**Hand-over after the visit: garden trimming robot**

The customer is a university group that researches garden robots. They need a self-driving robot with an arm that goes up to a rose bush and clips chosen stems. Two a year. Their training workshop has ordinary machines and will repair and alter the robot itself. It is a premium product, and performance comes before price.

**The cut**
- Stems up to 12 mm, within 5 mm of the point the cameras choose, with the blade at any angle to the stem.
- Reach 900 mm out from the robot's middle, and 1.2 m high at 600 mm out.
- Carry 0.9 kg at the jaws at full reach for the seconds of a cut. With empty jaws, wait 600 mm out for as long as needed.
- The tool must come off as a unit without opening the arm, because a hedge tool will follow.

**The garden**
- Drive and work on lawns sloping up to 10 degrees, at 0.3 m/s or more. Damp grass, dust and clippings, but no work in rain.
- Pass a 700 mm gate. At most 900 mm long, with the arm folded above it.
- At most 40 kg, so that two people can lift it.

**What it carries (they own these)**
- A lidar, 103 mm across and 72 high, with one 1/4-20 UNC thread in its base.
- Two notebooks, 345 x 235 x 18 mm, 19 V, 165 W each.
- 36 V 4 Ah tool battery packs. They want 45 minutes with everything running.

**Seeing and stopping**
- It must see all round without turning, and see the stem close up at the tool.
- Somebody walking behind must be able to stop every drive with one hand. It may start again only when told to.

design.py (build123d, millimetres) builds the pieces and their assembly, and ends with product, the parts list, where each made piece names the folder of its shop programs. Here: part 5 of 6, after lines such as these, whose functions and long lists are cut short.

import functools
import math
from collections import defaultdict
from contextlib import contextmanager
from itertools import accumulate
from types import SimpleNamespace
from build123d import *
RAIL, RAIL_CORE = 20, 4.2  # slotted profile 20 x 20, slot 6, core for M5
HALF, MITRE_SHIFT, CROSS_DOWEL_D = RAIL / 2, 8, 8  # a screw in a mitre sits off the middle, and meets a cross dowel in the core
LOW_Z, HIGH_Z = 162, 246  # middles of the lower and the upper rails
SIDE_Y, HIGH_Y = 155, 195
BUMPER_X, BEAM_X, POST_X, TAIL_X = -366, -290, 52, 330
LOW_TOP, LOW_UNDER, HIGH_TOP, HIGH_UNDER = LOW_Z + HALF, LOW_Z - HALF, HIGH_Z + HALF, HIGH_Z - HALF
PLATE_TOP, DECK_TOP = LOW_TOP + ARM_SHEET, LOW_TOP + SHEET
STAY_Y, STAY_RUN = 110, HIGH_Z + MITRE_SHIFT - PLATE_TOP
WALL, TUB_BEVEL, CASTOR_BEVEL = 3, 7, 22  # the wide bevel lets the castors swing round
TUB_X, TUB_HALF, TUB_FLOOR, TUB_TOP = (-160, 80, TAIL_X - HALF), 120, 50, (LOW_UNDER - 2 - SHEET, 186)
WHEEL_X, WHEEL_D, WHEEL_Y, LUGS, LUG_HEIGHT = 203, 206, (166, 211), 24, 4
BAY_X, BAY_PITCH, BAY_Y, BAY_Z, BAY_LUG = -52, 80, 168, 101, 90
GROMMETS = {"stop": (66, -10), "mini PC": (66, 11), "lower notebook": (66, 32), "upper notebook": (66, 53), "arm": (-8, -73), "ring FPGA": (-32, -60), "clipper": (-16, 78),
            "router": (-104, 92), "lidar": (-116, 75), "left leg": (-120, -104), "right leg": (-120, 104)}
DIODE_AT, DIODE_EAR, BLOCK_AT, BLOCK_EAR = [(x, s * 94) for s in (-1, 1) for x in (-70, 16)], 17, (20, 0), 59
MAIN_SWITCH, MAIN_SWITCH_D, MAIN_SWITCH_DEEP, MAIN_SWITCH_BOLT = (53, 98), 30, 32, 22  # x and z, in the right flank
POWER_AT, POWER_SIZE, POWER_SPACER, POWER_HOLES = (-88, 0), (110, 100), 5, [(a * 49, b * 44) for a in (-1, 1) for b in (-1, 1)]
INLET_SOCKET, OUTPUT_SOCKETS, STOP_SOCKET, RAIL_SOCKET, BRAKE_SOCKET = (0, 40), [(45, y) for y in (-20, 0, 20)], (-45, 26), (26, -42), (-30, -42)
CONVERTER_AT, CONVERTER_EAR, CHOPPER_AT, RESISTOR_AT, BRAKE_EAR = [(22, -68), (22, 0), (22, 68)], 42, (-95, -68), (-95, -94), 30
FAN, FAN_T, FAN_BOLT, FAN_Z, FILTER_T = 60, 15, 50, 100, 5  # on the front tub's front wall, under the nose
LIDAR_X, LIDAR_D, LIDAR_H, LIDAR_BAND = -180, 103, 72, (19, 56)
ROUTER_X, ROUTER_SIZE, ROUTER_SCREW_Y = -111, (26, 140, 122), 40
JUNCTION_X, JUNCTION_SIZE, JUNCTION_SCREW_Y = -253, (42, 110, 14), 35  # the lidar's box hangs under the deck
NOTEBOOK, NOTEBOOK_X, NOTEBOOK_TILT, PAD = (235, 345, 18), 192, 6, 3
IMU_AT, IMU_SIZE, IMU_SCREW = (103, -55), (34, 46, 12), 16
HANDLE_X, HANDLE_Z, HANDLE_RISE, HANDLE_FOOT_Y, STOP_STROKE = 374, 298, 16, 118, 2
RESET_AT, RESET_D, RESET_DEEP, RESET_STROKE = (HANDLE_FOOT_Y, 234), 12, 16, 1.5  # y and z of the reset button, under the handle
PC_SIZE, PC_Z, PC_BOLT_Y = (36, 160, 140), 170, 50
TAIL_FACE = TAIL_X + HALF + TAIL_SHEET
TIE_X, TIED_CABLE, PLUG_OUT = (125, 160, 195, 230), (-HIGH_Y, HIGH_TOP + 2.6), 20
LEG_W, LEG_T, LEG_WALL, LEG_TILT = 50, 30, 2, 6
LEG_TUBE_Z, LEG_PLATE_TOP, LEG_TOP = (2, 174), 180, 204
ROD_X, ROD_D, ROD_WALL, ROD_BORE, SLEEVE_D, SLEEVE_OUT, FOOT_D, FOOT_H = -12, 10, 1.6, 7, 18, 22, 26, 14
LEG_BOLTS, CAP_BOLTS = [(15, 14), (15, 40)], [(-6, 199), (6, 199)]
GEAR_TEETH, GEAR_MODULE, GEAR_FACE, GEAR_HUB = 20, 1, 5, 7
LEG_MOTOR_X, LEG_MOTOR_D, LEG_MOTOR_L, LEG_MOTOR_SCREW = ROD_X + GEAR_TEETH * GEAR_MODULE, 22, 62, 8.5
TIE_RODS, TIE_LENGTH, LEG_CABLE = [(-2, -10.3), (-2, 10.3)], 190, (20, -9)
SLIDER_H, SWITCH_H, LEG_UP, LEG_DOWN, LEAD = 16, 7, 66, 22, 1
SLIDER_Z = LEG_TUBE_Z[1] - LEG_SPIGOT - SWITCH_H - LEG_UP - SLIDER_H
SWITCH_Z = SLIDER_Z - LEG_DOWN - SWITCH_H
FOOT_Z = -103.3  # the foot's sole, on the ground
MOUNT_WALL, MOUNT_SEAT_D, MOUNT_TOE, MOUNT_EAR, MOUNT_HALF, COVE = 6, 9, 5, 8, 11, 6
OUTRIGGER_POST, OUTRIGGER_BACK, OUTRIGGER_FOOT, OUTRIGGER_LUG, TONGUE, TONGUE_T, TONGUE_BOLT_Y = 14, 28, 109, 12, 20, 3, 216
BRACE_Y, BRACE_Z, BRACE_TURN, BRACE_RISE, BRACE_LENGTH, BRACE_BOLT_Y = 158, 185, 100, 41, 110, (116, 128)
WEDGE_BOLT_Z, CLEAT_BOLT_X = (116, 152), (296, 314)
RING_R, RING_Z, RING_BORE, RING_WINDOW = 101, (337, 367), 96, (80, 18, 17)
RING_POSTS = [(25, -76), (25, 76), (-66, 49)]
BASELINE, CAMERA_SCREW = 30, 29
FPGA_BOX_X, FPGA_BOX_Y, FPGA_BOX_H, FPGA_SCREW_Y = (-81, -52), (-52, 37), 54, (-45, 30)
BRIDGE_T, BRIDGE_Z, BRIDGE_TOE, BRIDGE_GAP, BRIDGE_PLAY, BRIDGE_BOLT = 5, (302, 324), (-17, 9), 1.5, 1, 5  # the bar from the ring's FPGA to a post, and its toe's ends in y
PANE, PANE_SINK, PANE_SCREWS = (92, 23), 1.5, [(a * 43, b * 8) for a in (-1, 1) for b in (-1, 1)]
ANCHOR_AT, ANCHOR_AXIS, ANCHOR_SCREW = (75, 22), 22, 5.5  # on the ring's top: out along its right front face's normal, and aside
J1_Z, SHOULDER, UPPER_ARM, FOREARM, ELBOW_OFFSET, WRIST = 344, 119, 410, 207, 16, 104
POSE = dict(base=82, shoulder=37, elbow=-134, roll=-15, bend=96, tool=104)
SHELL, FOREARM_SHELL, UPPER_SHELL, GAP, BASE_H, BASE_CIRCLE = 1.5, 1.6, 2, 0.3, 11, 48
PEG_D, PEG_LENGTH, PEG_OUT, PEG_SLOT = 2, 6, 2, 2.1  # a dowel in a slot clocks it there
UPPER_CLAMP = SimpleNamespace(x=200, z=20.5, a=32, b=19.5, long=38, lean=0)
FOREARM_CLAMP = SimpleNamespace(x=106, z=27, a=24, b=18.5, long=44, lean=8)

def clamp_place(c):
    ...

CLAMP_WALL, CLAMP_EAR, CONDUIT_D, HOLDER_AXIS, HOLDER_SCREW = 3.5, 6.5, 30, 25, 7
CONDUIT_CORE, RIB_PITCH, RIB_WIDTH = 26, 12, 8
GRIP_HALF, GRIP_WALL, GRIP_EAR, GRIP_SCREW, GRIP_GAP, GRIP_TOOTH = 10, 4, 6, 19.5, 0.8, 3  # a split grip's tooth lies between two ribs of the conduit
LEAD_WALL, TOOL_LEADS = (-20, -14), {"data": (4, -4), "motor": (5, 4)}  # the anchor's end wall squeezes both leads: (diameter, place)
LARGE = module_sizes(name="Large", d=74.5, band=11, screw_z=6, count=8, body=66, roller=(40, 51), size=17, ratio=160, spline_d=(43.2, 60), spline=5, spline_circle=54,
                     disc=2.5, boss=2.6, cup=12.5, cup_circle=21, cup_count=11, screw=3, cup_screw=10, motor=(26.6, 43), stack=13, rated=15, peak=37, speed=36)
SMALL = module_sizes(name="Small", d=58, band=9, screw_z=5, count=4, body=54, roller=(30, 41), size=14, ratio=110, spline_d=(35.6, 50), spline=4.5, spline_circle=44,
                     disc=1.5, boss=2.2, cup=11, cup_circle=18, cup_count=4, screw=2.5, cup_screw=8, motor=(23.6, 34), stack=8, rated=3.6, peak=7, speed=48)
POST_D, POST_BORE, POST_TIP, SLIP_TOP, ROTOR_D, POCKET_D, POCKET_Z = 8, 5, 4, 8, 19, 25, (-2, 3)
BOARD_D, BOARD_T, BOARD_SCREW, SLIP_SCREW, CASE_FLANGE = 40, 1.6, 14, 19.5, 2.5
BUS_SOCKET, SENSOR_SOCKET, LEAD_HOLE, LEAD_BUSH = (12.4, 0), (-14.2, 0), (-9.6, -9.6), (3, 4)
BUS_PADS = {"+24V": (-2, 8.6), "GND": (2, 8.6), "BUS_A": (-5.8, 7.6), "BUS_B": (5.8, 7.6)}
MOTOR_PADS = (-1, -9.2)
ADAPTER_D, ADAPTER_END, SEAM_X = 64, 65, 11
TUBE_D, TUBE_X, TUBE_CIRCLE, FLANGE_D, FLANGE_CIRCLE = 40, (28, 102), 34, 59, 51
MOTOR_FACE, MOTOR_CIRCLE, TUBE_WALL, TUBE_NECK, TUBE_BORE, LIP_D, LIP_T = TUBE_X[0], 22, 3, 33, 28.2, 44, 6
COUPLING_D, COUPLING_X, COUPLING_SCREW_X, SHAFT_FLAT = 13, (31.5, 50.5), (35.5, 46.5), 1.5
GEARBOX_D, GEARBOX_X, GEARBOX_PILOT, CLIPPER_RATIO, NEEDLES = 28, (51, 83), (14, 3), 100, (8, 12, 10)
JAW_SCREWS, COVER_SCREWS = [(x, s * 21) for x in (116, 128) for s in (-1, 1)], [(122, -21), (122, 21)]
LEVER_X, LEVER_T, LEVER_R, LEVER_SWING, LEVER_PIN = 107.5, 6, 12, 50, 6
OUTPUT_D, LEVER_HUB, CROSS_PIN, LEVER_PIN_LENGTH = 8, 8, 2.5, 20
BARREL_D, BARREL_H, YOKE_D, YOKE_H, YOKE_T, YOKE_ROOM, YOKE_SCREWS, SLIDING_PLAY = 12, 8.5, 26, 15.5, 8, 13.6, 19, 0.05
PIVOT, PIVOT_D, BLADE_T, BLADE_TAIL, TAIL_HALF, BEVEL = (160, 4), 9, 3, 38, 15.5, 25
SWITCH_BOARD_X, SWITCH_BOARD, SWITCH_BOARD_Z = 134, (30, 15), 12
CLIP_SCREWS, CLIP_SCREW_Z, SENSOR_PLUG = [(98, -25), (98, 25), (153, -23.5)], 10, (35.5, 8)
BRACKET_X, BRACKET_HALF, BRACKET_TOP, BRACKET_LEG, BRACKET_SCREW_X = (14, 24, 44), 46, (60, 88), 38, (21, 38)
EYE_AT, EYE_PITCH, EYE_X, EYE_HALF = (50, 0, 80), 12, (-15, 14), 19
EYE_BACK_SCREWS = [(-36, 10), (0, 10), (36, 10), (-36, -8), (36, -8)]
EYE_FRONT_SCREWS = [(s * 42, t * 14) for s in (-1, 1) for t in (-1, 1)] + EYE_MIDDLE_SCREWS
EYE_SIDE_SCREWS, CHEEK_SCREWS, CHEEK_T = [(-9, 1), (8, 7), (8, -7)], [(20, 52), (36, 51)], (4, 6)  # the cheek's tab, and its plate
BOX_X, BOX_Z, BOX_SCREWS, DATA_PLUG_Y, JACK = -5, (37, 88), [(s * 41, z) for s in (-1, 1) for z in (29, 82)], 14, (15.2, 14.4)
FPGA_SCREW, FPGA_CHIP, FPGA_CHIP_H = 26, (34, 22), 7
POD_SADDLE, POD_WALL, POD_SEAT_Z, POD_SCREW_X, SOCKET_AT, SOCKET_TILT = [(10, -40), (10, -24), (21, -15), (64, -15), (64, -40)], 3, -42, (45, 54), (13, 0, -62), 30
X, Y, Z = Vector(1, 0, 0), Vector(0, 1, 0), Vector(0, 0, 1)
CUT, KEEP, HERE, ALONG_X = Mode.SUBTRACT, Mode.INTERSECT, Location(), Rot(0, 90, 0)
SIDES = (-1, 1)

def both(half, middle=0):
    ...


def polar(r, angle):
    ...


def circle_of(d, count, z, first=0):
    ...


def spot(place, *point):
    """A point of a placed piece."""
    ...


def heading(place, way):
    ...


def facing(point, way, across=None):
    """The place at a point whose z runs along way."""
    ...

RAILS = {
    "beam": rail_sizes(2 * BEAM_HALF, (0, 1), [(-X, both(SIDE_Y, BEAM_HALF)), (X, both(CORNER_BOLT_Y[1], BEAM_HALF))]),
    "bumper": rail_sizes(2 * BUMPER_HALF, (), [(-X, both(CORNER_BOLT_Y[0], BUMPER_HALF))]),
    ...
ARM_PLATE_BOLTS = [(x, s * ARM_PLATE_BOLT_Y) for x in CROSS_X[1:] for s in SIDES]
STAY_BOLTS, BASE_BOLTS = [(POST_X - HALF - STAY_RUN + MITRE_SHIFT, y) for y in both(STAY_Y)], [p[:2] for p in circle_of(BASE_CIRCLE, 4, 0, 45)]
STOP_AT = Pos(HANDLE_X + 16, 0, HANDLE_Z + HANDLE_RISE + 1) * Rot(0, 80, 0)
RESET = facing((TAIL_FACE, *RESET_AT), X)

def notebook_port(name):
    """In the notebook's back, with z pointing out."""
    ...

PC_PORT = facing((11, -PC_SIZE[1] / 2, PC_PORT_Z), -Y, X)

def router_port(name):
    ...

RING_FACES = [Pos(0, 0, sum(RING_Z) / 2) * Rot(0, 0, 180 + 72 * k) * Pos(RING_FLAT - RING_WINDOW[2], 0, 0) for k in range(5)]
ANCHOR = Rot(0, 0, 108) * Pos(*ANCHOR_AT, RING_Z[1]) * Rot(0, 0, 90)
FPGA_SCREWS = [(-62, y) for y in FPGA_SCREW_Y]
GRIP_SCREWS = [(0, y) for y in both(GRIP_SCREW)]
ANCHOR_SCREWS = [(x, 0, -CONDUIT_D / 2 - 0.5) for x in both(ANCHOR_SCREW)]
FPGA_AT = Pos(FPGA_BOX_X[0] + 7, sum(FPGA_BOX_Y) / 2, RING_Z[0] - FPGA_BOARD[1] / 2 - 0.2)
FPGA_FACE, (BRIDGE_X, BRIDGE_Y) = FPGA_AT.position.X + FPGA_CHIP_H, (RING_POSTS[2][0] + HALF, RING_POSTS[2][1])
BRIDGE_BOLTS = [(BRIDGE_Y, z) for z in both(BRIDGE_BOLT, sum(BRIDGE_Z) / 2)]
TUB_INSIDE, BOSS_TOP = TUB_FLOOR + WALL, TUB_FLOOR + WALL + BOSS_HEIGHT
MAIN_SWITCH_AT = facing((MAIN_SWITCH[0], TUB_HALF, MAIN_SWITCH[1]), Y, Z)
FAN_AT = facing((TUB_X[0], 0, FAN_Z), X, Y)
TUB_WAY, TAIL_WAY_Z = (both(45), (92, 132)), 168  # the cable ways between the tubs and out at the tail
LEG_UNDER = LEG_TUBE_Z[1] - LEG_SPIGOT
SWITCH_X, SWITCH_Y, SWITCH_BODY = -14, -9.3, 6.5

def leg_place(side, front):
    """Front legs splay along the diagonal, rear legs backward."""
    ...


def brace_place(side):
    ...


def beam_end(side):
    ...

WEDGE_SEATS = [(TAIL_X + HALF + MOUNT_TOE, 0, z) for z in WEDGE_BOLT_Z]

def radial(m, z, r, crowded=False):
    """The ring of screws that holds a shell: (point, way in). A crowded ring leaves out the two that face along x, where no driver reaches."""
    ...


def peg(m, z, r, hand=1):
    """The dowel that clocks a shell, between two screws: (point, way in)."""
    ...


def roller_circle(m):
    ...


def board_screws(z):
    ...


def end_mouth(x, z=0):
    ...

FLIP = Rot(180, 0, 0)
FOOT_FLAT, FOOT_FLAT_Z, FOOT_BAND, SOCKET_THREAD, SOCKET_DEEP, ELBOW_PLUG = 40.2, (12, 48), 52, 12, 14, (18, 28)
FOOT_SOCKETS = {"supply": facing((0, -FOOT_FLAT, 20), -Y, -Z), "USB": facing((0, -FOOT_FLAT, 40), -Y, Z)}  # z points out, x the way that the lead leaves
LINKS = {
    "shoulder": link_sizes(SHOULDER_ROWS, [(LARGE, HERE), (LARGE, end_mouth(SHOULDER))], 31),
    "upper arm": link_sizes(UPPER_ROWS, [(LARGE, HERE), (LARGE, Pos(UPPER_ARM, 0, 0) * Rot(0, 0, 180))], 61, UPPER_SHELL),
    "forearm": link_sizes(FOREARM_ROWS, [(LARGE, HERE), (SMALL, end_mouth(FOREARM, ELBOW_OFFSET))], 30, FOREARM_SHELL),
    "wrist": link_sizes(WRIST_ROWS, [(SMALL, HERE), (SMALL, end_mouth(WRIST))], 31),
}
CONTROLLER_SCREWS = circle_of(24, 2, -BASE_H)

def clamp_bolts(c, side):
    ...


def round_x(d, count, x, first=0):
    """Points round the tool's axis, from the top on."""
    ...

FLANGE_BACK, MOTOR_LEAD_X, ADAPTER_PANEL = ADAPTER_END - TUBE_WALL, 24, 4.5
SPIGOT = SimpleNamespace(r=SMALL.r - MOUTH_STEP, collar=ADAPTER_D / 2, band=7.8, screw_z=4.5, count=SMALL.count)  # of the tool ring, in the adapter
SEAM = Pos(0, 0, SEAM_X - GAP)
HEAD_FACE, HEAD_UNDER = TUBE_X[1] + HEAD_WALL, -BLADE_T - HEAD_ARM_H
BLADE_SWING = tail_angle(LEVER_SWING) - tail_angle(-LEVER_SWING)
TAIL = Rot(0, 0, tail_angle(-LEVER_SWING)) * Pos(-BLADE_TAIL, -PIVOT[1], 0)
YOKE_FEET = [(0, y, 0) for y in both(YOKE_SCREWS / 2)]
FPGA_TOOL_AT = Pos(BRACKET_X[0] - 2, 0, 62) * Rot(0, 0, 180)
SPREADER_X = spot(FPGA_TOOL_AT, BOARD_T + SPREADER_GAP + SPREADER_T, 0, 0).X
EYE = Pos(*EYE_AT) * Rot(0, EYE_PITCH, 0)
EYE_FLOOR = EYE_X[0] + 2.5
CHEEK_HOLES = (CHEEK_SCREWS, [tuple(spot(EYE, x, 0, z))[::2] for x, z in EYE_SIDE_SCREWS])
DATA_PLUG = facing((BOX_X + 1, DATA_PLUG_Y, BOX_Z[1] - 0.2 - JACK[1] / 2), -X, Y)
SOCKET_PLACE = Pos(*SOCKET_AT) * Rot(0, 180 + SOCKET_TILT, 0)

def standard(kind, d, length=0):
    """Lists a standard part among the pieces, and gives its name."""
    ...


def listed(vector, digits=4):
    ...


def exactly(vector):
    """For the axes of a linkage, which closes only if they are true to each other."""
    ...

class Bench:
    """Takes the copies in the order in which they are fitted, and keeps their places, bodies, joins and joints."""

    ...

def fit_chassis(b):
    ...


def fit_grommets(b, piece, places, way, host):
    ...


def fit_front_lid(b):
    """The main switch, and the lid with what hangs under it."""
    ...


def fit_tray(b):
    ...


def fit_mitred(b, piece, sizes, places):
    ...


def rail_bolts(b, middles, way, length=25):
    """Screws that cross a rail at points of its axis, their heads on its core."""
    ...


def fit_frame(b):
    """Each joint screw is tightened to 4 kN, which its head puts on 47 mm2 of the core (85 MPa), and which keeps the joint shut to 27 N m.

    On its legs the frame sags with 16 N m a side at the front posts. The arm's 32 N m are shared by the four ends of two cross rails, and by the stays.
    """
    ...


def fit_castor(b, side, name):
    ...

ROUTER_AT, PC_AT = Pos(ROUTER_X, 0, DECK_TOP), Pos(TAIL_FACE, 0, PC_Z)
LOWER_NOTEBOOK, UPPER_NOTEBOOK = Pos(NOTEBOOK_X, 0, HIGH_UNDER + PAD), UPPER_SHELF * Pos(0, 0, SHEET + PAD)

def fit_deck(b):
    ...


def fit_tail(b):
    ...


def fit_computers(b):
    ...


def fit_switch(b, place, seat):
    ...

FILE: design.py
def fit_leg(b, name, place):
    """The motor turns the lead screw through two gears; the nut pushes the rod out."""
    screw, motor, rod = f"{name} screw", f"{name} motor", Pos(ROD_X, 0, 0)
    gears = {screw: Pos(ROD_X, 0, LEG_PLATE_TOP + 0.3), motor: Pos(LEG_MOTOR_X, 0, LEG_PLATE_TOP + 0.3) * Rot(0, 0, 180 / GEAR_TEETH)}
    with b.on(place):
        with b.group(name, -Y, 60):
            end = b.put("Leg end block")
            b.put("Leg sleeve", rod, -Z, glue=end)
            leaves = [fit_switch(b, Pos(SWITCH_X, SWITCH_Y, SWITCH_Z), end)]
            b.put("Leg tube", travel=70)
            with b.group(f"{name} drive", Z, 280):
                plate = b.put("Leg plate")
                inner, outer = b.bearing("Leg bearing", Pos(ROD_X, 0, LEG_UNDER), -Z, screw)
                b.join("glue", (outer, plate))
                spindle = b.put("Lead screw", rod, -Z, body=screw, press=inner)
                drive = b.fit([b.copy("Leg motor", Pos(LEG_MOTOR_X, 0, LEG_UNDER)), b.copy("Leg motor shaft", Pos(LEG_MOTOR_X, 0, LEG_UNDER), motor)], -Z, 30)
                b.screws("ISO10642", 2, 12, [(LEG_MOTOR_X, y, LEG_PLATE_TOP) for y in both(LEG_MOTOR_SCREW)], -Z)
                leaves += [fit_switch(b, Pos(SWITCH_X, SWITCH_Y, LEG_UNDER) * FLIP, plate)]
                b.put("Leg cable bush", Pos(*LEG_CABLE), travel=12, glue=plate)
                wheels = []
                for body, at in gears.items():
                    with b.on(place * at, body):
                        wheels.append(b.put("Leg gear"))
                        b.screws("ISO4026", 3, 5, [(0, 7, GEAR_HUB / 2)], -Y)
                with b.on(place * rod, name), b.group(f"{name} rod", -Z, 60):
                    slider = b.put("Leg slider", Pos(0, 0, SLIDER_Z))
                    nut = b.put("Lead nut", Pos(0, 0, SLIDER_Z))
                    tube = b.put("Leg rod", Pos(0, 0, FOOT_Z + FOOT_H), -Z)
            with b.group(f"{name} cap", Z, 200):
                b.put("Leg cap")
                b.put_all(standard("ROD", 3, TIE_LENGTH), [Pos(*p, LEG_PLATE_TOP + 6.5) for p in TIE_RODS], -Z, 10)
                b.put("Leg gland", Pos(*LEG_CABLE, LEG_TOP))
            b.nuts(3, [(*p, 0) for p in TIE_RODS], -Z)
            b.put("Leg foot", rod * Pos(0, 0, FOOT_Z), -Z, 15, name, glue=tube)
        b.screws("ISO7380", 4, 30, [(x, -7, z) for x, z in LEG_BOLTS], Y)
        b.screws("ISO7380", 4, 16, [(x, LEG_T / 2 + MOUNT_EAR, z) for x, z in CAP_BOLTS], -Y)
        b.joint(name, "vehicle", name, rod, "slide", range=[-LEG_DOWN, LEG_UP])
        for body, at in gears.items():
            b.joint(body, "vehicle", body, at)
    b.couples += [dict(follows=screw, drive=name, ratio=-360 / LEAD, between=[spindle, nut], unit=True), dict(follows=motor, drive=screw, ratio=-1, between=wheels[::-1])]
    b.drives.append(dict(joint=name, by=drive, rated=160, peak=240, speed=10))
    b.bends += [[leaf, slider] for leaf in leaves]


def fit_legs(b, side, hand):
    front, rear, brace, shift = leg_place(side, True), leg_place(side, False), brace_place(side), Pos(0, side * HIGH_Y, 0)
    b.slot_nuts([(BEAM_X, side * y, LOW_TOP) for y in (*BRACE_BOLT_Y, TONGUE_BOLT_Y)], Z, Y)
    b.put(f"{hand} outrigger", way=side * Y, travel=30)
    b.screws("ISO4762", 5, 16, [spot(beam_end(side), 0, 0, -MOUNT_WALL)], -side * Y)
    b.screws("ISO7380", 4, 8, [(BEAM_X, side * TONGUE_BOLT_Y, LOW_TOP + TONGUE_T)], -Z)
    with b.group(f"{hand.lower()} brace", Z, 40):
        b.put("Leg brace", brace)
        for piece, at, z, way in (("foot", HERE, -MOUNT_WALL, heading(brace, -Z)), ("head", front, BRACE_LENGTH + MOUNT_WALL, heading(brace, Z))):
            b.put(f"{hand} brace {piece}", at, way, 20)
            b.screws("ISO4762", 5, 16, [spot(brace, 0, 0, z)], -way)
    b.screws("ISO7380", 4, 10, [(BEAM_X, side * y, LOW_TOP + MOUNT_TOE) for y in BRACE_BOLT_Y], -Z)
    fit_leg(b, f"front {hand.lower()} leg", front)
    with b.on(shift):
        b.slot_nuts([(TAIL_X + HALF, 0, z) for z in WEDGE_BOLT_Z], X, Z)
        b.put("Leg wedge", way=X)
        b.screws("ISO7380", 4, 10, WEDGE_SEATS, -X)
        b.slot_nuts([(x, 0, HIGH_TOP) for x in CLEAT_BOLT_X], Z, X)
        b.put("Leg cleat")
        b.screws("ISO7380", 4, 10, [(x, 0, HIGH_TOP + MOUNT_TOE) for x in CLEAT_BOLT_X], -Z)
    fit_leg(b, f"rear {hand.lower()} leg", rear)


FOOT_AT = Pos(0, 0, PLATE_TOP + BASE_H)
SHOULDER_AXIS = Pos(0, 0, J1_Z + SHOULDER) * Rot(0, 0, POSE["base"]) * Rot(90, 0, 0)
SHOULDER_AT = SHOULDER_AXIS * Rot(0, 0, -90) * FLIP
UPPER_AT = SHOULDER_AXIS * Rot(0, 0, POSE["shoulder"])
ELBOW_AT = UPPER_AT * Pos(UPPER_ARM, 0, 0) * Rot(0, 0, 180)
FOREARM_AT = ELBOW_AT * Rot(0, 0, POSE["elbow"] + 180) * FLIP
WRIST_1_AT = FOREARM_AT * Pos(FOREARM, 0, ELBOW_OFFSET) * Rot(POSE["roll"], 0, 0) * Pos(WRIST, 0, 0) * Rot(0, 180, 0)
WRIST_2_AT = WRIST_1_AT * FLIP * Rot(0, 0, 180 - POSE["bend"])
TOOL_AT = WRIST_2_AT * Pos(WRIST, 0, 0) * Rot(POSE["tool"], 0, 0)


def arm_joint(m, parent, child, housing, flange, limits, reverse=False):
    """housing and flange are the mouths that take the module's halves; reverse puts the motor in the child link."""
    still, turning = (child, parent) if reverse else (parent, child)
    return SimpleNamespace(m=m, parent=parent, child=child, housing=housing, flange=flange, still=still, turning=turning, limits=limits, reverse=reverse)


# Base and roll joints turn without end, but the tool's conduit lets them go only half round each way
# Between its two grips the conduit has 505 below the upper arm's holder and 790 above it. The base wound right up takes 600, which leaves 695 for the 330 across the elbow.
ARM = {
    "base": arm_joint(LARGE, "vehicle", "shoulder link", Pos(0, 0, J1_Z) * FLIP, SHOULDER_AT * end_mouth(SHOULDER), both(180)),
    "shoulder": arm_joint(LARGE, "shoulder link", "upper arm", SHOULDER_AT, UPPER_AT, both(133, 90 - POSE["shoulder"])),
    "elbow": arm_joint(LARGE, "upper arm", "forearm", FOREARM_AT, ELBOW_AT, both(161, -POSE["elbow"]), True),
    "forearm roll": arm_joint(SMALL, "forearm", "wrist 1", FOREARM_AT * end_mouth(FOREARM, ELBOW_OFFSET), WRIST_1_AT * end_mouth(WRIST), both(180)),
    "wrist bend": arm_joint(SMALL, "wrist 1", "wrist 2", WRIST_1_AT, WRIST_2_AT, both(115, POSE["bend"])),
    "tool roll": arm_joint(SMALL, "wrist 2", "tool", WRIST_2_AT * end_mouth(WRIST), TOOL_AT * ALONG_X, both(180)),
}


def shell_screws(b, m, mouth, body, r=None):
    with b.on(mouth, body):
        for p, way in radial(m, m.screw_z, r or m.collar - 0.14, mouth is SHOULDER_AT):
            b.screws("ISO10642", 3, 8, [p], way)


def fit_peg(b, m, mouth, host):
    with b.on(mouth):
        point, way = peg(m, m.screw_z, m.r + PEG_OUT)
        b.put(standard("ISO2338", PEG_D, PEG_LENGTH), facing(point, way), -way, PEG_LENGTH, press=host)


def fit_module(b, name):
    """Builds a joint module aside, and screws it into the shell that is there."""
    j, rotor = ARM[name], f"{name} rotor"
    m, still, piece = j.m, j.housing * FLIP, lambda part: f"{j.m.name} {part}"
    ring = lambda d, z: circle_of(d, m.count, z)
    with b.on(still, j.still), b.group(f"{name} module", -Z if j.reverse else Z, 60):
        housing = b.put(piece("housing"))
        fit_peg(b, m, j.housing, housing)
        inner, outer = b.bearing(piece("roller bearing"), Pos(0, 0, m.roller_z[0]), Z, j.turning)
        b.join("glue", (outer, housing))
        b.put(piece("bearing retainer"))
        b.screws("ISO10642", 2, 5, ring(roller_circle(m), -GAP), -Z)
        b.put(piece("seal"), Pos(0, 0, -1.3))
        with b.on(j.flange, j.turning):
            flange = b.put(piece("output flange"), press=inner)
            fit_peg(b, m, j.flange, flange)
            b.put(piece("clamp disc"), way=-Z)
            cup = b.put(piece("flexspline"), way=-Z)
            b.screws("ISO4762", m.screw, m.cup_screw, circle_of(m.cup_circle, m.cup_count, m.cup_z - m.boss), Z)
        b.put(piece("circular spline"), way=-Z)
        with b.group(f"{name} motor", -Z, 60):
            case = b.put(piece("motor case"))
            post = b.put(piece("centre post"), way=-Z, glue=case)
            b.put("Lead bush", Pos(LEAD_HOLE[0], -LEAD_HOLE[1], m.wall_z[0]), -Z, 10, glue=case)
            b.put("Motor encoder head", Pos(0, 0, m.wall_z[1]), glue=case)
            coils = b.put(piece("stator"), glue=case)
            with b.on(still, rotor), b.group(rotor, Z, 60):
                shaft = b.put(piece("rotor shaft"))
                for z in (5, 0):
                    rings = b.bearing("Rotor bearing", Pos(0, 0, m.rotor_z + z), -Z, j.still)
                    b.join("glue", (rings[0], post), (rings[1], shaft))
                magnet = b.put(piece("rotor magnet"), way=-Z, glue=shaft)
                b.put("Motor encoder ring", Pos(0, 0, m.rotor_z), -Z, glue=shaft)
                wave = b.put(piece("wave generator"), glue=shaft)
        b.screws("ISO4762", m.screw, 12, ring(m.spline_circle, m.gear_z[0] - CASE_FLANGE), Z)
        with b.on(j.flange, j.turning):
            b.put("Output encoder ring", glue=flange)
            b.put("Output encoder head", body=j.still, glue=post)
            if j.child != "tool":  # the bus ends at the last joint's board
                b.join("glue", (b.fit([b.copy("Slip ring hub", body=j.still), b.copy("Slip ring case")], Z, 20)[0], post))
                b.screws("ISO4762", 2, 4, circle_of(2 * SLIP_SCREW, 2, POCKET_Z[1] + 1.5), -Z)
        b.put_all("Board spacer", [Pos(*p) for p in board_screws(m.board_z)], -Z, 10)
        b.put("Joint board", Pos(0, 0, m.board_z) * FLIP, -Z)
        b.screws("ISO4762", 2, 6, board_screws(m.board_z - BOARD_T), Z)
    shell_screws(b, m, j.flange if j.reverse else j.housing, j.parent)
    with b.on(HERE):
        b.joint(name, j.parent, j.child, still, range=list(j.limits))
        b.joint(rotor, j.still, rotor, still)
    b.couples.append(dict(follows=rotor, drive=name, ratio=m.ratio if j.reverse else -m.ratio, between=[wave, cup], unit=True))
    b.drives.append(dict(joint=name, by=[coils, magnet], rated=m.rated, peak=m.peak, speed=m.speed))


def joint_band(b, m, mouth, body, shells):
    with b.on(mouth * FLIP, body):
        name = b.copy(f"{m.name} joint ring", Rot(0, 0, 180))
    b.steps.append({"put": [name], "in_place": "opened"})
    b.join("clamp", *[(name, shell) for shell in shells])


def close_joint(b, name, shells):
    """Screws the next link to the module, and springs the ring round the shell at its motor side."""
    j = ARM[name]
    shell_screws(b, j.m, j.housing if j.reverse else j.flange, j.child)
    joint_band(b, j.m, j.housing, j.still, shells)

def fit_shell(b, name, at, body, way, travel):
    """A link's halves are TIG welded aside, bored and painted, and the shell is pushed over its module; gives both halves."""
    left, right = (("Upper arm shell", HERE), ("Upper arm shell", LINKS[name].mouths[1][1])) if name == "upper arm" else ((f"{hand} {name} shell", HERE) for hand in ("Left", "Right"))
    with b.on(HERE, body), b.group(f"{body} shell", way, travel), b.on(at):
        first = b.put(*left)
        return first, b.put(*right, -Y, 10, weld=first)


def fit_cap(b, piece):
    """Closes a grip round the conduit."""
    b.put(piece, travel=20)
    b.screws("TAPPING", 2.9, 13, [(*p, GRIP_EAR) for p in GRIP_SCREWS], -Z)


def fit_pedestal(b):
    b.slot_nuts([(*p, LOW_TOP) for p in ARM_PLATE_BOLTS], Z, Y)
    with b.group("pedestal", Z, 200):
        b.put("Arm plate", Pos(0, 0, LOW_TOP))
        fit_mitred(b, "Stay", RAILS["stay"], [facing((POST_X - HALF - STAY_RUN, y, PLATE_TOP), (1, 0, 1), (1, 0, -1)) for y in both(STAY_Y)])
        b.put_all("Ring post", [Pos(*p, PLATE_TOP) for p in RING_POSTS], Z, 20)
        b.screws("ISO10642", 5, 16, [(*p, LOW_TOP) for p in RING_POSTS], Z)
        b.screws("ISO10642", 5, 20, [(*p, LOW_TOP) for p in STAY_BOLTS], Z)
        with b.group("camera ring", Z, 80):
            b.put("Camera ring")
            with b.on(ANCHOR * Pos(0, 0, ANCHOR_AXIS)):
                b.put("Conduit anchor")
                b.screws("PT", 3, 12, ANCHOR_SCREWS, -Z)
                fit_cap(b, "Anchor cap")
            for face in RING_FACES:
                with b.on(face):
                    b.put("Stereo camera", way=X, travel=25)
                    b.screws("TAPPING", 2.2, 6.5, [(BOARD_T, y, 0) for y in both(CAMERA_SCREW)], -X)
                    seat = RING_WINDOW[2] - PANE_SINK
                    b.put("Ring window", facing((seat, 0, 0), X, Y), X, 10)
                    b.screws("TAPPING", 2.2, 6.5, [(seat + 2, *p) for p in PANE_SCREWS], -X)
            with b.group("FPGA box", -Z, 30):
                b.put("FPGA box")
                b.put("FPGA board", FPGA_AT)
            b.screws("TAPPING", 2.9, 13, [(*p, RING_Z[0] - 5) for p in FPGA_SCREWS], Z)
        b.screws("ISO7380", 5, 30, [(*p, RING_Z[0] + RAIL) for p in RING_POSTS], -Z)
        b.slot_nuts([(BRIDGE_X, *p) for p in BRIDGE_BOLTS], X, Z)
        with b.group("heat bridge", X, 20):
            bridge = b.put("Heat bridge")
            b.put("Bridge pad", way=-X, travel=10, glue=bridge)
        b.screws("ISO7380", 4, 10, [(BRIDGE_X + BRIDGE_T, *p) for p in BRIDGE_BOLTS], -X)
        with b.group("arm foot", Z, 220):
            with b.on(FOOT_AT):
                fit_peg(b, LARGE, FOOT_AT, b.put("Arm base"))
                b.put("Arm controller")
                b.screws("ISO10642", 3, 20, CONTROLLER_SCREWS, Z)
                foot = b.put("Foot shell", travel=100)
                sockets = {name: b.put(f"Arm {name} socket", at, -Y, 16) for name, at in FOOT_SOCKETS.items()}
            shell_screws(b, LARGE, FOOT_AT, "vehicle")
            joint_band(b, LARGE, FOOT_AT, "vehicle", [foot])
            fit_module(b, "base")
            fit_shell(b, "shoulder", SHOULDER_AT, "shoulder link", Z, 60)
            close_joint(b, "base", [foot])
        b.screws("ISO10642", 5, 16, [(*p, LOW_TOP) for p in BASE_BOLTS], Z)
        for name, at in FOOT_SOCKETS.items():
            b.put(f"Arm {name} plug", FOOT_AT * at, -Y, 10, press=sockets[name])
    b.screws("ISO7380", 4, 12, b.washers(4, [(*p, PLATE_TOP) for p in ARM_PLATE_BOLTS]), -Z)
    rail_bolts(b, [(POST_X, y, HIGH_Z) for y in both(STAY_Y)], -X, 30)


def fit_clamp(b, c, link_at, body, piece, shells, grips=False):
    pad = c.b + 1 + CLAMP_WALL
    with b.on(link_at * clamp_place(c), body):
        with b.group(f"{body} clamp", Z, 40):
            outer = b.put(piece)
            b.put(*(("Conduit grip", Pos(0, 0, pad + HOLDER_AXIS)) if grips else ("Conduit holder", Pos(0, 0, pad))))
            b.screws("PT", 3, 10, [(x, 0, c.b + 0.3) for x in both(HOLDER_SCREW)], Z)
        inner = b.put(piece, FLIP, -Z, 25)
        for s in SIDES:
            b.screws("TAPPING", 2.9, 13, [(*p, s * CLAMP_EAR) for p in clamp_bolts(c, s)], -s * Z)
        b.join("clamp", *[(half, shell) for half in (outer, inner) for shell in shells])
        if grips:
            with b.on(b.frame * Pos(0, 0, pad + HOLDER_AXIS)):
                fit_cap(b, "Grip cap")


def fit_arm(b):
    fit_module(b, "shoulder")
    upper = fit_shell(b, "upper arm", UPPER_AT, "upper arm", heading(UPPER_AT, Z), 30)
    close_joint(b, "shoulder", ["Left shoulder shell-1", "Right shoulder shell-1"])
    fit_clamp(b, UPPER_CLAMP, UPPER_AT, "upper arm", "Upper clamp half", upper)
    fit_module(b, "elbow")
    forearm = fit_shell(b, "forearm", FOREARM_AT, "forearm", heading(FOREARM_AT, Z), 60)
    close_joint(b, "elbow", forearm)
    fit_clamp(b, FOREARM_CLAMP, FOREARM_AT, "forearm", "Forearm clamp half", forearm, grips=True)
    shell = forearm
    for name, place in (("forearm roll", WRIST_1_AT), ("wrist bend", WRIST_2_AT)):
        fit_module(b, name)
        next_shell = fit_shell(b, "wrist", place, ARM[name].child, heading(ARM[name].flange, Z), 20)
        close_joint(b, name, shell)
        shell = next_shell
    fit_module(b, "tool roll")


LEVER_OPEN = Rot(LEVER_SWING, 0, 0)
BLADE_OPEN = Pos(*PIVOT, 0) * Rot(0, 0, BLADE_SWING)


def fit_clipper(b):
    """The motor turns the lever through the gearbox; a bronze barrel on the lever's pin swings the blade by the yoke on its tail.

    4.5 N m give 375 N at the pin and 14 N m at the blade: 430 N on a 14 mm stem, which lies 33 from the pivot.
    The pin's force, 780 N at most, puts 2.3 kN on the front needle bearing, which bears 3.9; the gearbox gives only torque.
    It lies on 55 mm2 or more of the barrel's bore and on 63 mm2 of its flank: 14 MPa at most.
    """
    set_screw = lambda k: b.put(standard("ISO4026", 3, 4), facing((COUPLING_SCREW_X[k], 0, -SHAFT_FLAT - 4), -Z), -Z, TUBE_NECK / 2, "clipper rotor")
    fit_grommets(b, "Adapter grommet", [facing((MOTOR_LEAD_X, 0, (ADAPTER_PANEL - ADAPTER_D) / 2), -Z)], -Z, b.put("Tool adapter"))
    with b.group("clipper drive", X, 70):
        b.put("Tool tube")
        drive = b.fit([b.copy("Clipper stator"), b.copy("Clipper rotor", body="clipper rotor")], -X, 20)
        b.screws("ISO4762", 3, 8, round_x(MOTOR_CIRCLE, 3, MOTOR_FACE + TUBE_WALL), -X)
        b.put("Clipper coupling", way=X, travel=80, body="clipper rotor")
        set_screw(0)
        with b.group("clipper head", X, 70):
            head = b.put("Clipper head")
            for x, way in ((GEARBOX_X[1] + GEARBOX_PILOT[1], -X), (HEAD_FACE - NEEDLES[2], X)):
                b.put("Needle bearing", facing((x, 0, 0), X), way, 15, press=head)
            _, fast, slow = b.fit([b.copy("Clipper gearbox"), b.copy("Gearbox input", body="clipper rotor"), b.copy("Gearbox output", LEVER_OPEN, "lever")], -X, 35)
            b.screws("ISO10642", 3, 30, round_x(MOTOR_CIRCLE, 4, HEAD_FACE), -X)
        b.screws("ISO10642", 3, 10, round_x(TUBE_CIRCLE, 4, HEAD_FACE, 45), -X)
        set_screw(1)
        with b.on(TOOL_AT * LEVER_OPEN * facing((LEVER_X, 0, 0), X, Z), "lever"):
            with b.group("lever", Z, 40):
                lever = b.put("Clipper lever")
                pin = b.put("Lever pin", Pos(LEVER_R, 0, 0), press=lever)
                b.put("Lever magnet", Pos(LEVER_R, 0, LEVER_PIN_LENGTH), glue=pin)
            side = math.copysign(1, heading(LEVER_OPEN * facing((0, 0, 0), X, Z), Y).Z) * Y
            b.put(standard("ISO2338", CROSS_PIN, 2 * LEVER_HUB), facing(Z * LEVER_T / 2 - side * LEVER_HUB, side), side, 2 * LEVER_HUB + 2, press=lever)
    for p in round_x(FLANGE_CIRCLE, 4, ADAPTER_END, 45):  # these come in from the side, behind the head
        moves = (X * 10, Vector(0, *p[1:]))
        b.steps.append({"put": [b.copy(standard("ISO10642", 3, 8), facing(p, X))], "path": [listed(heading(b.frame, move)) for move in moves]})
    b.put("Counter blade", Pos(*PIVOT, -BLADE_T), X)
    b.screws("ISO10642", 3, 10, [(*p, 0) for p in JAW_SCREWS], -Z)
    yoke_at = BLADE_OPEN * TAIL
    barrel_at = Pos(yoke_at.position + Z * spot(LEVER_OPEN, 0, 0, LEVER_R).Z)
    with b.on(TOOL_AT, "blade"), b.group("blade", X, 100):
        b.put("Tail yoke", yoke_at * Pos(0, 0, BLADE_T))
        b.put("Slide barrel", barrel_at, -Z, 20, "barrel")
        b.put("Blade", BLADE_OPEN, -Z, 20)
        b.screws("ISO10642", 4, 10, [spot(yoke_at, *p) for p in YOKE_FEET], Z)
    b.put("Pivot bush", Pos(*PIVOT, 0))
    b.screws("ISO7380", 5, 20, [(*PIVOT, 10)], -Z)
    b.nuts(5, [(*PIVOT, -BLADE_T)], -Z, "ISO10511")
    b.put("Lower clipper cover", way=-Z)
    b.screws("ISO4762", 3, 10, [(*p, HEAD_UNDER - 3) for p in COVER_SCREWS], Z)
    with b.group("clipper cover", Z, 40):
        upper = b.put("Upper clipper cover")
        b.put("Switch board", facing((SWITCH_BOARD_X, 0, SWITCH_BOARD_Z), -X, -Y), -Z, 25, glue=upper)
    b.screws("TAPPING", 2.9, 19, [(*p, CLIP_SCREW_Z) for p in CLIP_SCREWS], -Z)
    b.put("Sensor plug", facing((HEAD_FACE + 1, *SENSOR_PLUG), -X), -X, 10, glue=upper)
    b.joint("clipper", "tool", "lever", ALONG_X * FLIP, range=[0, 2 * LEVER_SWING])
    b.joint("clipper rotor", "tool", "clipper rotor", ALONG_X * FLIP)
    b.joint("blade", "tool", "blade", Pos(*PIVOT, 0) * FLIP, range=[-1, round(BLADE_SWING) + 1])
    b.joint("barrel", "lever", "barrel", barrel_at * ALONG_X, "turn-slide")
    b.couples.append(dict(follows="clipper rotor", drive="clipper", ratio=CLIPPER_RATIO, between=[fast, slow], unit=True))
    b.drives.append(dict(joint="clipper", by=drive, rated=4.5, peak=6, speed=300))
    for z in both(BARREL_H / 2 - 1):  # both ends of the barrel run in the yoke
        b.loops.append(dict(between=["blade", "barrel"], type="slot", at=exactly(spot(b.frame * barrel_at, 0, 0, z)), axis=exactly(heading(b.frame * yoke_at, X)), along=exactly(heading(b.frame, Z))))


def fit_tool_cameras(b):
    with b.group("pod", -Z, 30):
        b.put("Connector pod")
        b.put("Tool socket", SOCKET_PLACE, heading(SOCKET_PLACE, Z), 15)
        b.put("Tool socket nut", SOCKET_PLACE, heading(SOCKET_PLACE, -Z), 50)
    b.screws("ISO4762", 3, 16, [(x, 0, POD_SEAT_Z) for x in POD_SCREW_X], Z)
    with b.group("tool cameras", Z, 50):
        b.put("Camera bracket")
        board, jack = b.fit([b.copy("Tool FPGA board", FPGA_TOOL_AT), b.copy("Network jack", DATA_PLUG)], -X, 30)
        b.put("Chip pad", FPGA_TOOL_AT, -X, 10, glue=board)
        b.put_all("Spreader spacer", [facing(spot(FPGA_TOOL_AT, BOARD_T, y, 0), -X) for y in both(FPGA_SCREW)], -X, 10)
        spreader_at = facing((SPREADER_X, 0, 0), X, Y)
        spreader = b.put("Heat spreader", spreader_at, -X, 20)
        b.screws("TAPPING", 2.2, 16, [(SPREADER_X, y, FPGA_TOOL_AT.position.Z) for y in both(FPGA_SCREW)], X)
        b.put("Saddle pad", spreader_at, -Z, 10, glue=spreader)
        b.put("Camera box", way=-X)
        b.screws("PT", 3, 25, [(BOX_X, *p) for p in BOX_SCREWS], X)
        b.put("Blue plug", DATA_PLUG, -X, 20, press=jack)
        with b.on(TOOL_AT * EYE), b.group("camera housing", X, 50):
            b.put("Camera housing")
            b.put("Tool cameras", way=X)
            b.screws("ISO4762", 2.5, 6, [(EYE_FLOOR - 2.5, *p) for p in EYE_BACK_SCREWS], X)
            b.put("Camera window", facing((EYE_X[1], 0, 0), X, Y), X)
            b.screws("TAPPING", 2.2, 6.5, [(EYE_X[1] + 2, *p) for p in EYE_FRONT_SCREWS], -X)
        for s, piece in zip(SIDES, ("Right cheek", "Left cheek")):
            b.put(piece, way=s * Y, travel=20)
            for places, thick in zip(CHEEK_HOLES, CHEEK_T):
                b.screws("PT", 3, thick + 6, [(x, s * (BRACKET_HALF + thick), z) for x, z in places], -s * Y)
    for s in SIDES:
        b.screws("ISO4762", 3, 8, [(x, s * (BRACKET_LEG - 3), 0) for x in BRACKET_SCREW_X], -s * Y)


def build():
    b = Bench()
    fit_chassis(b)
    fit_front_lid(b)
    with b.group("frame", Z, 200):
        fit_frame(b)
    b.screws("ISO7380", 4, 10, [(BAY_X + x, y, LOW_UNDER - 5) for x in both(BAY_LUG) for y in both(SIDE_Y)], Z)
    fit_tail(b)
    for side, hand in zip(SIDES, ("Left", "Right")):
        fit_castor(b, side, f"{hand.lower()} castor")
        fit_legs(b, side, hand)
    fit_pedestal(b)
    fit_deck(b)
    fit_computers(b)
    fit_tray(b)
    fit_arm(b)
    with b.on(TOOL_AT, "tool"):
        flange, heads = ARM["tool roll"].flange, ADAPTER_D / 2 - 0.24
        with b.group("tool ring", X, 20):
            fit_peg(b, SPIGOT, flange * SEAM, b.put("Tool ring"))
        shell_screws(b, SMALL, flange, "tool", heads)
        with b.group("clipper", X, 30):
            fit_clipper(b)
        shell_screws(b, SPIGOT, flange * SEAM, "tool", heads)
        fit_tool_cameras(b)
    return b


# ---------------------------------------------------------------- cables
def laid(corners, at=HERE, body="vehicle", reach=30):
    """A lead that is laid straight from corner to corner, and rounds each of them."""
    p = [spot(at, *corner) for corner in corners]
    ways = [(b - a).normalized() for a, b in zip(p, p[1:])]
    need = [0, *[math.tan(math.radians(a.get_angle(b)) / 2) + 0.01 for a, b in zip(ways, ways[1:])], 0]
    stops = [(p[0], ways[0])]
    for k in range(1, len(p) - 1):
        t = min(reach, *[0.98 * (p[k] - p[n]).length * need[k] / (need[k] + need[n]) for n in (k - 1, k + 1)])
        stops += [(p[k] - ways[k - 1] * t, ways[k - 1]), (p[k] + ways[k] * t, ways[k])]
    stops += [(p[-1], ways[-1])]
    return [[body, listed(point), listed(way)] for (point, way), (after, _) in zip(stops, stops[1:] + [(Vector(0, 0, -1), 0)]) if (after - point).length > 1.5 or point in p]


def hung(*stops):
    """A lead that hangs free through (body, point), or (body, point, way) where it is held."""
    p = [Vector(stop[1]) for stop in stops]
    free = lambda k: ((p[k + 1] - p[k]).normalized() + (p[k] - p[k - 1]).normalized()).normalized()
    return [[stop[0], listed(p[k]), listed(Vector(stop[2]).normalized() if stop[2:] else free(k))] for k, stop in enumerate(stops)]


def cable(d, colour, through):
    return {"d": d, "finish": f"{colour} rubber", "through": through}


def arch(start, end, z, *between):
    """Up from one terminal, across at a height, and down to another."""
    return [start, *[(*p[:2], z) for p in (start, *between, end)], end]


def on_board(socket):
    return POWER_AT[0] + socket[0], POWER_AT[1] + socket[1], TUB_FLOOR + POWER_SPACER + BOARD_T + 9


def on_block(x, y):
    return BLOCK_AT[0] + x, BLOCK_AT[1] + y, TUB_TOP[0] - 28


def behind(plug, *lengths):
    """Points on the lead that leaves a plug."""
    return [spot(plug, 0, 0, PLUG_OUT + length) for length in lengths]


CONVERTER_TOP, DIODE_UNDER, DRIVER_TOP, DUCT_Z = TUB_FLOOR + 28, TUB_TOP[0] - 12, BOSS_TOP + 24, HIGH_UNDER - 7.5
LOOP_Z, HANG_Z, NOTEBOOK_BACK, JUNCTION_Z = 95, 103, NOTEBOOK_X + NOTEBOOK[0] / 2, LOW_TOP - JUNCTION_SIZE[2] / 2
CONDUIT_START, RING_CORNER = spot(ANCHOR, -RIB_PITCH, 0, ANCHOR_AXIS), polar(RING_R + 5, 72)


def through_lid(name, start, z):
    """From a terminal under the lid, through a grommet and up to a height."""
    return arch(start, (*GROMMETS[name], z), HANG_Z)


def to_junction(x, y):
    """From beside the deck into the nearer end of the lidar's box."""
    return [(JUNCTION_X + x, end, JUNCTION_Z) for end in (y, math.copysign(JUNCTION_SIZE[1] / 2, y))]


def from_foot(name, *lengths):
    """Points on the lead that leaves a plug at the arm's foot."""
    return [spot(FOOT_AT * FOOT_SOCKETS[name], ELBOW_PLUG[1] + length, 0, ELBOW_PLUG[0]) for length in lengths]


def to_notebook(port, aside):
    """Along the underside of the lower shelf, and round into a plug at the lower notebook's back."""
    end, turn_at = behind(LOWER_NOTEBOOK * notebook_port(port), 0, 13)
    return [(NOTEBOOK_BACK - 60, end.Y + aside, DUCT_Z), (turn_at.X, end.Y + aside, DUCT_Z), turn_at, end]


def tray_cables():
    """What lies on the tray, and the five leads that leave it: each has a loop of 150 or more, and a plug."""
    converter = lambda k, x, y=0: (CONVERTER_AT[k][0] + x, CONVERTER_AT[k][1] + y, CONVERTER_TOP)
    chopper = lambda x: (CHOPPER_AT[0] + x, CHOPPER_AT[1], TUB_FLOOR + 20)
    on_tray = [arch(on_board(socket), converter(k, -24), 92) for k, socket in enumerate(OUTPUT_SOCKETS)]
    on_tray += [arch(converter(0, -16, -24), chopper(20), 92), arch(chopper(-12), on_board(RAIL_SOCKET), 88), arch(on_board(BRAKE_SOCKET), (RESISTOR_AT[0] - 20, RESISTOR_AT[1], TUB_FLOOR + 16), 84)]
    loops = [[start, (*start[:2], LOOP_Z), (-60, start[1], LOOP_Z), (-60, y, LOOP_Z), (*on_block(-12, y)[:2], LOOP_Z), on_block(-12, y)]
             for start, y in ((converter(0, 24, -8), -44), (converter(1, 24, -16), 20), (converter(2, 24, 8), 44))]
    switch = spot(MAIN_SWITCH_AT, 0, 7, -MAIN_SWITCH_DEEP)
    loops += [[switch, (switch.X, 64, HANG_Z), (-138, 64, HANG_Z), (-138, 32, HANG_Z), (-104, 32, HANG_Z), (*on_board(INLET_SOCKET)[:2], HANG_Z - 8), on_board(INLET_SOCKET)]]
    stop = arch(on_board(STOP_SOCKET), on_block(-12, -12), HANG_Z, (-133, -90), (-80, -90), (-80, -12))
    return [cable(4, "red", laid(path)) for path in on_tray] + [cable(5, "red", laid(path)) for path in loops] + [cable(4, "black", laid(stop))]


def supply_cables():
    out = []
    for x, (u, v) in zip(2 * both(BAY_PITCH / 2, BAY_X), DIODE_AT):
        side = math.copysign(1, v)
        out += [cable(4, "red", laid([(x, side * TUB_HALF, BAY_Z), (x, side * 102, BAY_Z), (u - 8, v, BAY_Z + 18), (u - 8, v, DIODE_UNDER)]))]
    for side, ((front, v), (rear, _)) in zip(SIDES, (DIODE_AT[:2], DIODE_AT[2:])):  # each side's two diodes are bridged, and led to the main switch
        stud = spot(MAIN_SWITCH_AT, 3 * side, -7, -MAIN_SWITCH_DEEP)
        out += [cable(4, "red", laid(arch((front + 8, v - 7 * side, DIODE_UNDER), (rear + 8, v - 7 * side, DIODE_UNDER), 120))),
                cable(5, "red", laid([*arch((rear + 8, v, DIODE_UNDER), (stud.X, 68, stud.Z), 122, *([(stud.X, -70)] if side < 0 else [])), stud]))]
    stop = [spot(STOP_AT, 0, 0, z) for z in (-66, -10)]
    out += [cable(3.5, "black", laid([*through_lid("stop", on_block(12, -4), DUCT_Z), (200, 0, DUCT_Z), (TAIL_X - 5, 0, DUCT_Z), (TAIL_X - 5, 0, DUCT_Z + 14), *stop]))]
    reset = [spot(RESET, 0, 0, -RESET_DEEP - length) for length in (10, 0)]
    reset = [spot(STOP_AT, 0, 2.8, -10), spot(STOP_AT, 0, 2.8, -46), (TAIL_X + 6, 24, HANDLE_Z + 2), (TAIL_X + 4, 70, HANDLE_Z - 14), (TAIL_X - 6, 98, RESET_AT[1] + 24), (reset[0].X, 100, RESET_AT[1]), *reset]
    out += [cable(1.2, "black", laid(reset, Pos(0, 0, z))) for z in (-1.4, 0, 1.4)]  # the reset button's three cores
    fan = [(BLOCK_AT[0] - 20, -20, 133), (-60, -20, 133), (-126, -46, 115), *[spot(FAN_AT, y, 15, WALL + FAN_T / 2) for y in (-46, -FAN / 2)]]
    out += [cable(1.3, colour, laid(fan, Pos(0, 0, z))) for colour, z in zip(("red", "black"), both(0.7))]
    out += [cable(5, "red", laid(path)) for path in (
        [on_block(12, -28), (32, -28, HANG_Z), (112, -32, HANG_Z), (112, -32, DRIVER_TOP)], arch((112, -22, DRIVER_TOP), (112, 22, DRIVER_TOP), 120), arch((144, 22, DRIVER_TOP), (258, 16, DRIVER_TOP), 134),
        [*through_lid("arm", on_block(12, -44), TUB_TOP[0] + 4.5), (*GROMMETS["arm"], TUB_TOP[0] + 13), *from_foot("supply", 9, 0)])]
    pc_top, upper = PC_Z + PC_SIZE[2] / 2, UPPER_NOTEBOOK * notebook_port("power")
    out += [cable(4, "white", laid([*through_lid("upper notebook", on_block(4, 36), DUCT_Z), (250, 52, DUCT_Z), (280, 84, DUCT_Z), (306, 84, DUCT_Z), (328, 84, DUCT_Z), (328, 84, DUCT_Z + 24), (328, 84, 304), (352, 84, 304), *behind(upper, 20, 0)])),
            cable(4, "black", laid([*through_lid("lower notebook", on_block(12, 28), DUCT_Z), *to_notebook("power", -22)])),
            cable(4, "black", laid([*through_lid("mini PC", on_block(12, 12), DUCT_Z), (200, 16, DUCT_Z), (TAIL_X - 2, 16, DUCT_Z), (TAIL_X - 2, 16, pc_top + 22), (TAIL_FACE + 14, 16, pc_top + 22), (TAIL_FACE + 14, 16, pc_top)])),
            cable(4, "black", laid([*through_lid("router", on_block(-4, 36), 205), (ROUTER_X + 7, ROUTER_SIZE[1] / 2, 205)])),
            cable(4, "black", laid([*through_lid("lidar", on_block(-4, 28), 182), (-164, 82, 182), (-196, 82, JUNCTION_Z), *to_junction(12, 82)])),
            cable(3.5, "black", laid([*through_lid("ring FPGA", on_block(-4, -28), 200), (-63, -23.6, 240), (-63, -23.6, 292), (-67, -21, 306)]))]
    return out


def drive_cables():
    out = [cable(4, "black", laid([(144, y, DRIVER_TOP), (144, y, z), (166, s * 8, z), (WHEEL_X, s * 8, z), (WHEEL_X, s * 30, z)])) for s, y, z in ((-1, -42, 102), (1, -24, 110))]
    for s, hand in zip(SIDES, ("left", "right")):
        hole, z = GROMMETS[f"{hand} leg"], 112 + 2 * s
        ways = {True: [(122 + 4 * s, 40, DRIVER_TOP), (122 + 4 * s, 40, z), (70, 34 + 4 * s, z), (-30, 4 * s, z), (*hole, z), (*hole, 166), (*hole, 180), (-134, s * 112, 180), (-170, s * 124, 178), (-258, s * 124, 178)],
                False: [(150, 60 + 5 * s, DRIVER_TOP), (150, 60 + 5 * s, TAIL_WAY_Z), (270, s * 16, TAIL_WAY_Z), (TAIL_X + 1, s * 16, TAIL_WAY_Z), (TAIL_X + 1, s * 158, TAIL_WAY_Z), (378, s * 158, TAIL_WAY_Z), (378, s * 158, 290)]}
        for front, way in ways.items():
            leg, (x, y) = leg_place(s, front), LEG_CABLE
            over = [(x, 42, LEG_TOP + 2), (x, 20, LEG_TOP + 26)] if front else [(s * -41, -14, LEG_TOP + 26)]
            inside = [(x, y, LEG_TOP + 26), (x, y, LEG_TOP + 9), (x, y, LEG_UNDER - LEG_MOTOR_L - 1), (x, y, LEG_UNDER - LEG_MOTOR_L - 8), (LEG_MOTOR_X + 3, -3, LEG_UNDER - LEG_MOTOR_L - 8), (LEG_MOTOR_X + 3, -3, LEG_UNDER - LEG_MOTOR_L)]
            out += [cable(3, "black", laid(way + [spot(leg, *p) for p in over + inside]))]
            for k, colour in enumerate(("white", "red")):  # both leads of both limit switches
                out += [cable(0.8, colour, laid([(SWITCH_X + 6.4, SWITCH_Y, z), (-2.5, -7.2, z), (2.5, -10.6, z), (5 + k, -12, z + turn_off), (5 + k, -12, 104 - k), (15 + k, -9, 104 - k),
                                                 (15 + k, -5, LEG_UNDER - LEG_MOTOR_L)], leg)) for z, turn_off in ((LEG_UNDER - 2 - 2 * k, -9), (SWITCH_Z + 2 + 2 * k, 9))]
    return out


def to_conduit(name):
    """Up past a corner of the camera ring, where no camera looks, and through the anchor's clamp into the conduit."""
    aside = TOOL_LEADS[name][1]
    x, y = RING_CORNER[0] + aside, RING_CORNER[1] - aside / 3
    return [(x, y, 310), (x, y, CONDUIT_START.Z), *[spot(ANCHOR, along, aside, ANCHOR_AXIS) for along in (-42, -RIB_PITCH)]]

def data_cables():
    router = lambda name, length: behind(ROUTER_AT * router_port(name), 0, length)
    upper = lambda name, length: behind(UPPER_NOTEBOOK * notebook_port(name), length, 0)
    over, middle = DUCT_Z + 16, sum(FPGA_BOX_Y) / 2
    out = [cable(4, "yellow", laid([*router("lower notebook", 24), (-30, -128, 306), (28, -132, 272), (-40, -126, 236), (-84, -120, 282), (-10, -138, 298), (14, -132, DUCT_Z), (110, -132, DUCT_Z),
                                    (190, -86, DUCT_Z), *to_notebook("network", -18)], reach=60)),
           cable(4, "red", laid([*router("mini PC", 28), (-30, -164, 256), (26, -216, 230), (283, -214, 226), (283, -160, 200), *behind(PC_AT * PC_PORT, 50, 0)])),
           cable(4, "white", laid([*router("upper notebook", 48), (-50, -146, 204), (4, -175, 275), (70, -196, 272), (105, *TIED_CABLE), (256, *TIED_CABLE), (298, -174, 322), (325, -96, 335), *upper("network", 22)])),
           cable(5, "white", laid([*to_junction(0, -90)[::-1], (-180, -84, 184), (-146, -112, 226), *router("lidar", 20)[::-1]])),
           cable(5, "grey", laid([(LIDAR_X - 25, 45, 184), (LIDAR_X - 40, 78, 186), (JUNCTION_X + 8, 102, 172), *to_junction(-10, 96)])),
           cable(3.5, "black", laid([(-67, -25, 306), (-61.5, -27.4, 292), (-61.5, -27.4, over), (-24, -50, over), (12, -47, over), (32, -42, DUCT_Z), (120, -34, DUCT_Z), *to_notebook("USB 2", -18)])),
           cable(3.5, "black", laid([*from_foot("USB", 0, 14), (27, -56, over + 26), (27, -56, DUCT_Z), *to_notebook("USB 1", -18)])),
           cable(3, "black", laid([(IMU_AT[0] + IMU_SIZE[0] / 2, -56, 267), (140, -56, 267), (170, -56, 260.5), (343, -56, 260.5), *upper("USB 1", 13)])),
           cable(4, "#2aa4e8", laid([*router("tool", 14), (-85, -104, 194), (-85, 80, 194), (-30, 84, 200), (-8, 90, 268), *to_conduit("data")])),
           cable(5, "black", laid([(282, -14, DRIVER_TOP), (282, -14, 127), (110, 2, 127), (70, 24, 108), (*GROMMETS["clipper"], 108), (*GROMMETS["clipper"], 236), (4, 90, 274), *to_conduit("motor")]))]
    out += [cable(3, "grey", laid([(x, y, DRIVER_TOP), (x, y, TAIL_WAY_Z + 2), (296, 4 * k, TAIL_WAY_Z + 2), (TAIL_X - 3, 4 * k, TAIL_WAY_Z + 2), (TAIL_X - 3, -148, 180 + 4 * k), (352 + 4 * k, -148, 180 + 4 * k),
                                   (352 + 4 * k, -PC_SIZE[1] / 2, 180 + 4 * k)])) for k, (x, y) in zip((-1, 0, 1), ((128, -70), (136, 84), (274, 28)))]
    for k, face in enumerate(RING_FACES):  # ribbons from the ring's cameras
        turns, z = (k + 2) % 5 - 2, RING_Z[0] - 6 - abs(k - 2)
        round_foot = [(*polar(47.5, 180 + math.copysign(24 * n, turns)), z) for n in range(3 * abs(turns) - 1, 0, -1)]
        drop = [(*polar(45, 180 + 72 * k), height) for height in (sum(RING_Z) / 2, z)]
        out += [cable(0.5, "white", laid([face.position, *drop, *round_foot, (-48, middle + 4 - 2 * turns, z), (FPGA_BOX_X[0] + 14, middle + 4 - 2 * turns, z - 4)]))]
    return out


# The bus: two cores of 0.5 mm2 in PTFE and a pair, as (diameter, colour, place in the post)
BUS_CORES = {"+24V": (1.3, "red", (-0.8, 0.8)), "GND": (1.3, "black", (0.8, 0.8)), "BUS_A": (0.7, "yellow", (-1.6, -0.6)), "BUS_B": (0.7, "green", (1.6, -0.6))}


def module_cables(j):
    """The three phases, the leads of the stator's sensors and of both encoders, and the bus through the post into the slip ring's hub, core by core."""
    m, inside = j.m, lambda corners: laid(corners, j.housing, j.still)
    face, mouth = BOARD_T - m.board_z, SENSOR_SOCKET[0] + 1.8
    *phases, halls, encoder = [(LEAD_HOLE[0] + u, LEAD_HOLE[1] + v) for u, v, _ in circle_of(1.9, 5, 0, 225)]
    to_socket = lambda start, x, y: [(*start, face + 3), (x, -7, face + 3), (x, y, face + 1), (mouth, y, face + 1)]
    out = [cable(0.9, "red", inside(arch((*start, -m.stator_z[0]), (MOTOR_PADS[0] + 3.6 * k, MOTOR_PADS[1], face), face + 3.3 + 0.4 * k))) for k, start in zip((-1, 0, 1), phases)]
    out += [cable(0.9, "white", inside([(*halls, -m.stator_z[0]), *to_socket(halls, -4.5, -0.8)])),
            cable(0.9, "white", inside([(LEAD_HOLE[0] + 2, LEAD_HOLE[1] + 1.4, -m.wall_z[1] - 1), (*encoder, -m.wall_z[1] - 1), *to_socket(encoder, -6, -2.4)])),
            cable(0.8, "white", inside([(POST_D / 2, 0, -0.2), (1.6, 0, -0.2), (0, -1.4, 4), (0, -1.4, face + 3), (-6, 2, face + 1), (mouth, 2, face + 1)]))]
    if j.child != "tool":
        out += [cable(d, colour, inside(arch((*BUS_PADS[net], face), (*place, -POST_TIP - 2), face + 4.2))) for net, (d, colour, place) in BUS_CORES.items()]
    return out


def link_cables():
    """In each link the bus is a flat lead of four cores. It is folded twice, so that it can be plugged in before the next module is pushed home.

    The leads of the foot's two sockets are plugged into the controller's top.
    """
    slip = lambda mouth, z: [spot(mouth, 0, 10, height) for height in (SLIP_TOP, z)]
    socket = lambda m, mouth, x: [spot(mouth, along, 0, BOARD_T - m.board_z + 2.5) for along in (BUS_SOCKET[0] + 4.5, x)]
    folded = lambda at, start, end, side=1: [spot(at, x, side * y, z) for y, pair in ((12, (start, end)), (0, (end, start)), (-12, (start, end))) for x, z in pair]
    base, shoulder, elbow, roll, bend, tool = ARM.values()
    links = {"vehicle": [*[spot(FOOT_AT, *p) for p in ((0, 0, 82), (0, 0, 92), (0, 24, 92), (0, 24, 40), (14, 24, 40), (14, 24, 100))], *socket(LARGE, base.housing, 30)[::-1]],
             "shoulder link": [*slip(base.flange, 20), *folded(SHOULDER_AT, (86, 16), (50, 36)), *socket(LARGE, shoulder.housing, 34)[::-1]],
             "upper arm": [*slip(shoulder.flange, 24), spot(UPPER_AT, 50, 10, 29), *folded(UPPER_AT, (100, 25), (160, 21)), spot(ELBOW_AT, 50, 10, 29), *slip(elbow.flange, 24)[::-1]],
             "forearm": [*socket(LARGE, elbow.housing, 34), *folded(FOREARM_AT, (70, 29), (130, 27)), *socket(SMALL, roll.housing, 26)[::-1]],
             "wrist 1": [*slip(roll.flange, 18), *folded(WRIST_1_AT, (74, 8), (42, 30)), *socket(SMALL, bend.housing, 28)[::-1]],
             "wrist 2": [*slip(bend.flange, 26), *folded(WRIST_2_AT, (12, 28), (44, 28)), *socket(SMALL, tool.housing, 27)[::-1]]}
    tails = [[spot(at, 0, 0, -SOCKET_DEEP), (0, -16, at.position.Z), (x, -16, at.position.Z + 18), (x, -16, 96), (x, 2, 96), (x, 2, 82)] for x, at in zip(both(16), FOOT_SOCKETS.values())]
    return [cable(1.3, "grey", laid(corners, body=body)) for body, corners in links.items()] + [cable(2.5, "black", laid(corners, FOOT_AT)) for corners in tails]
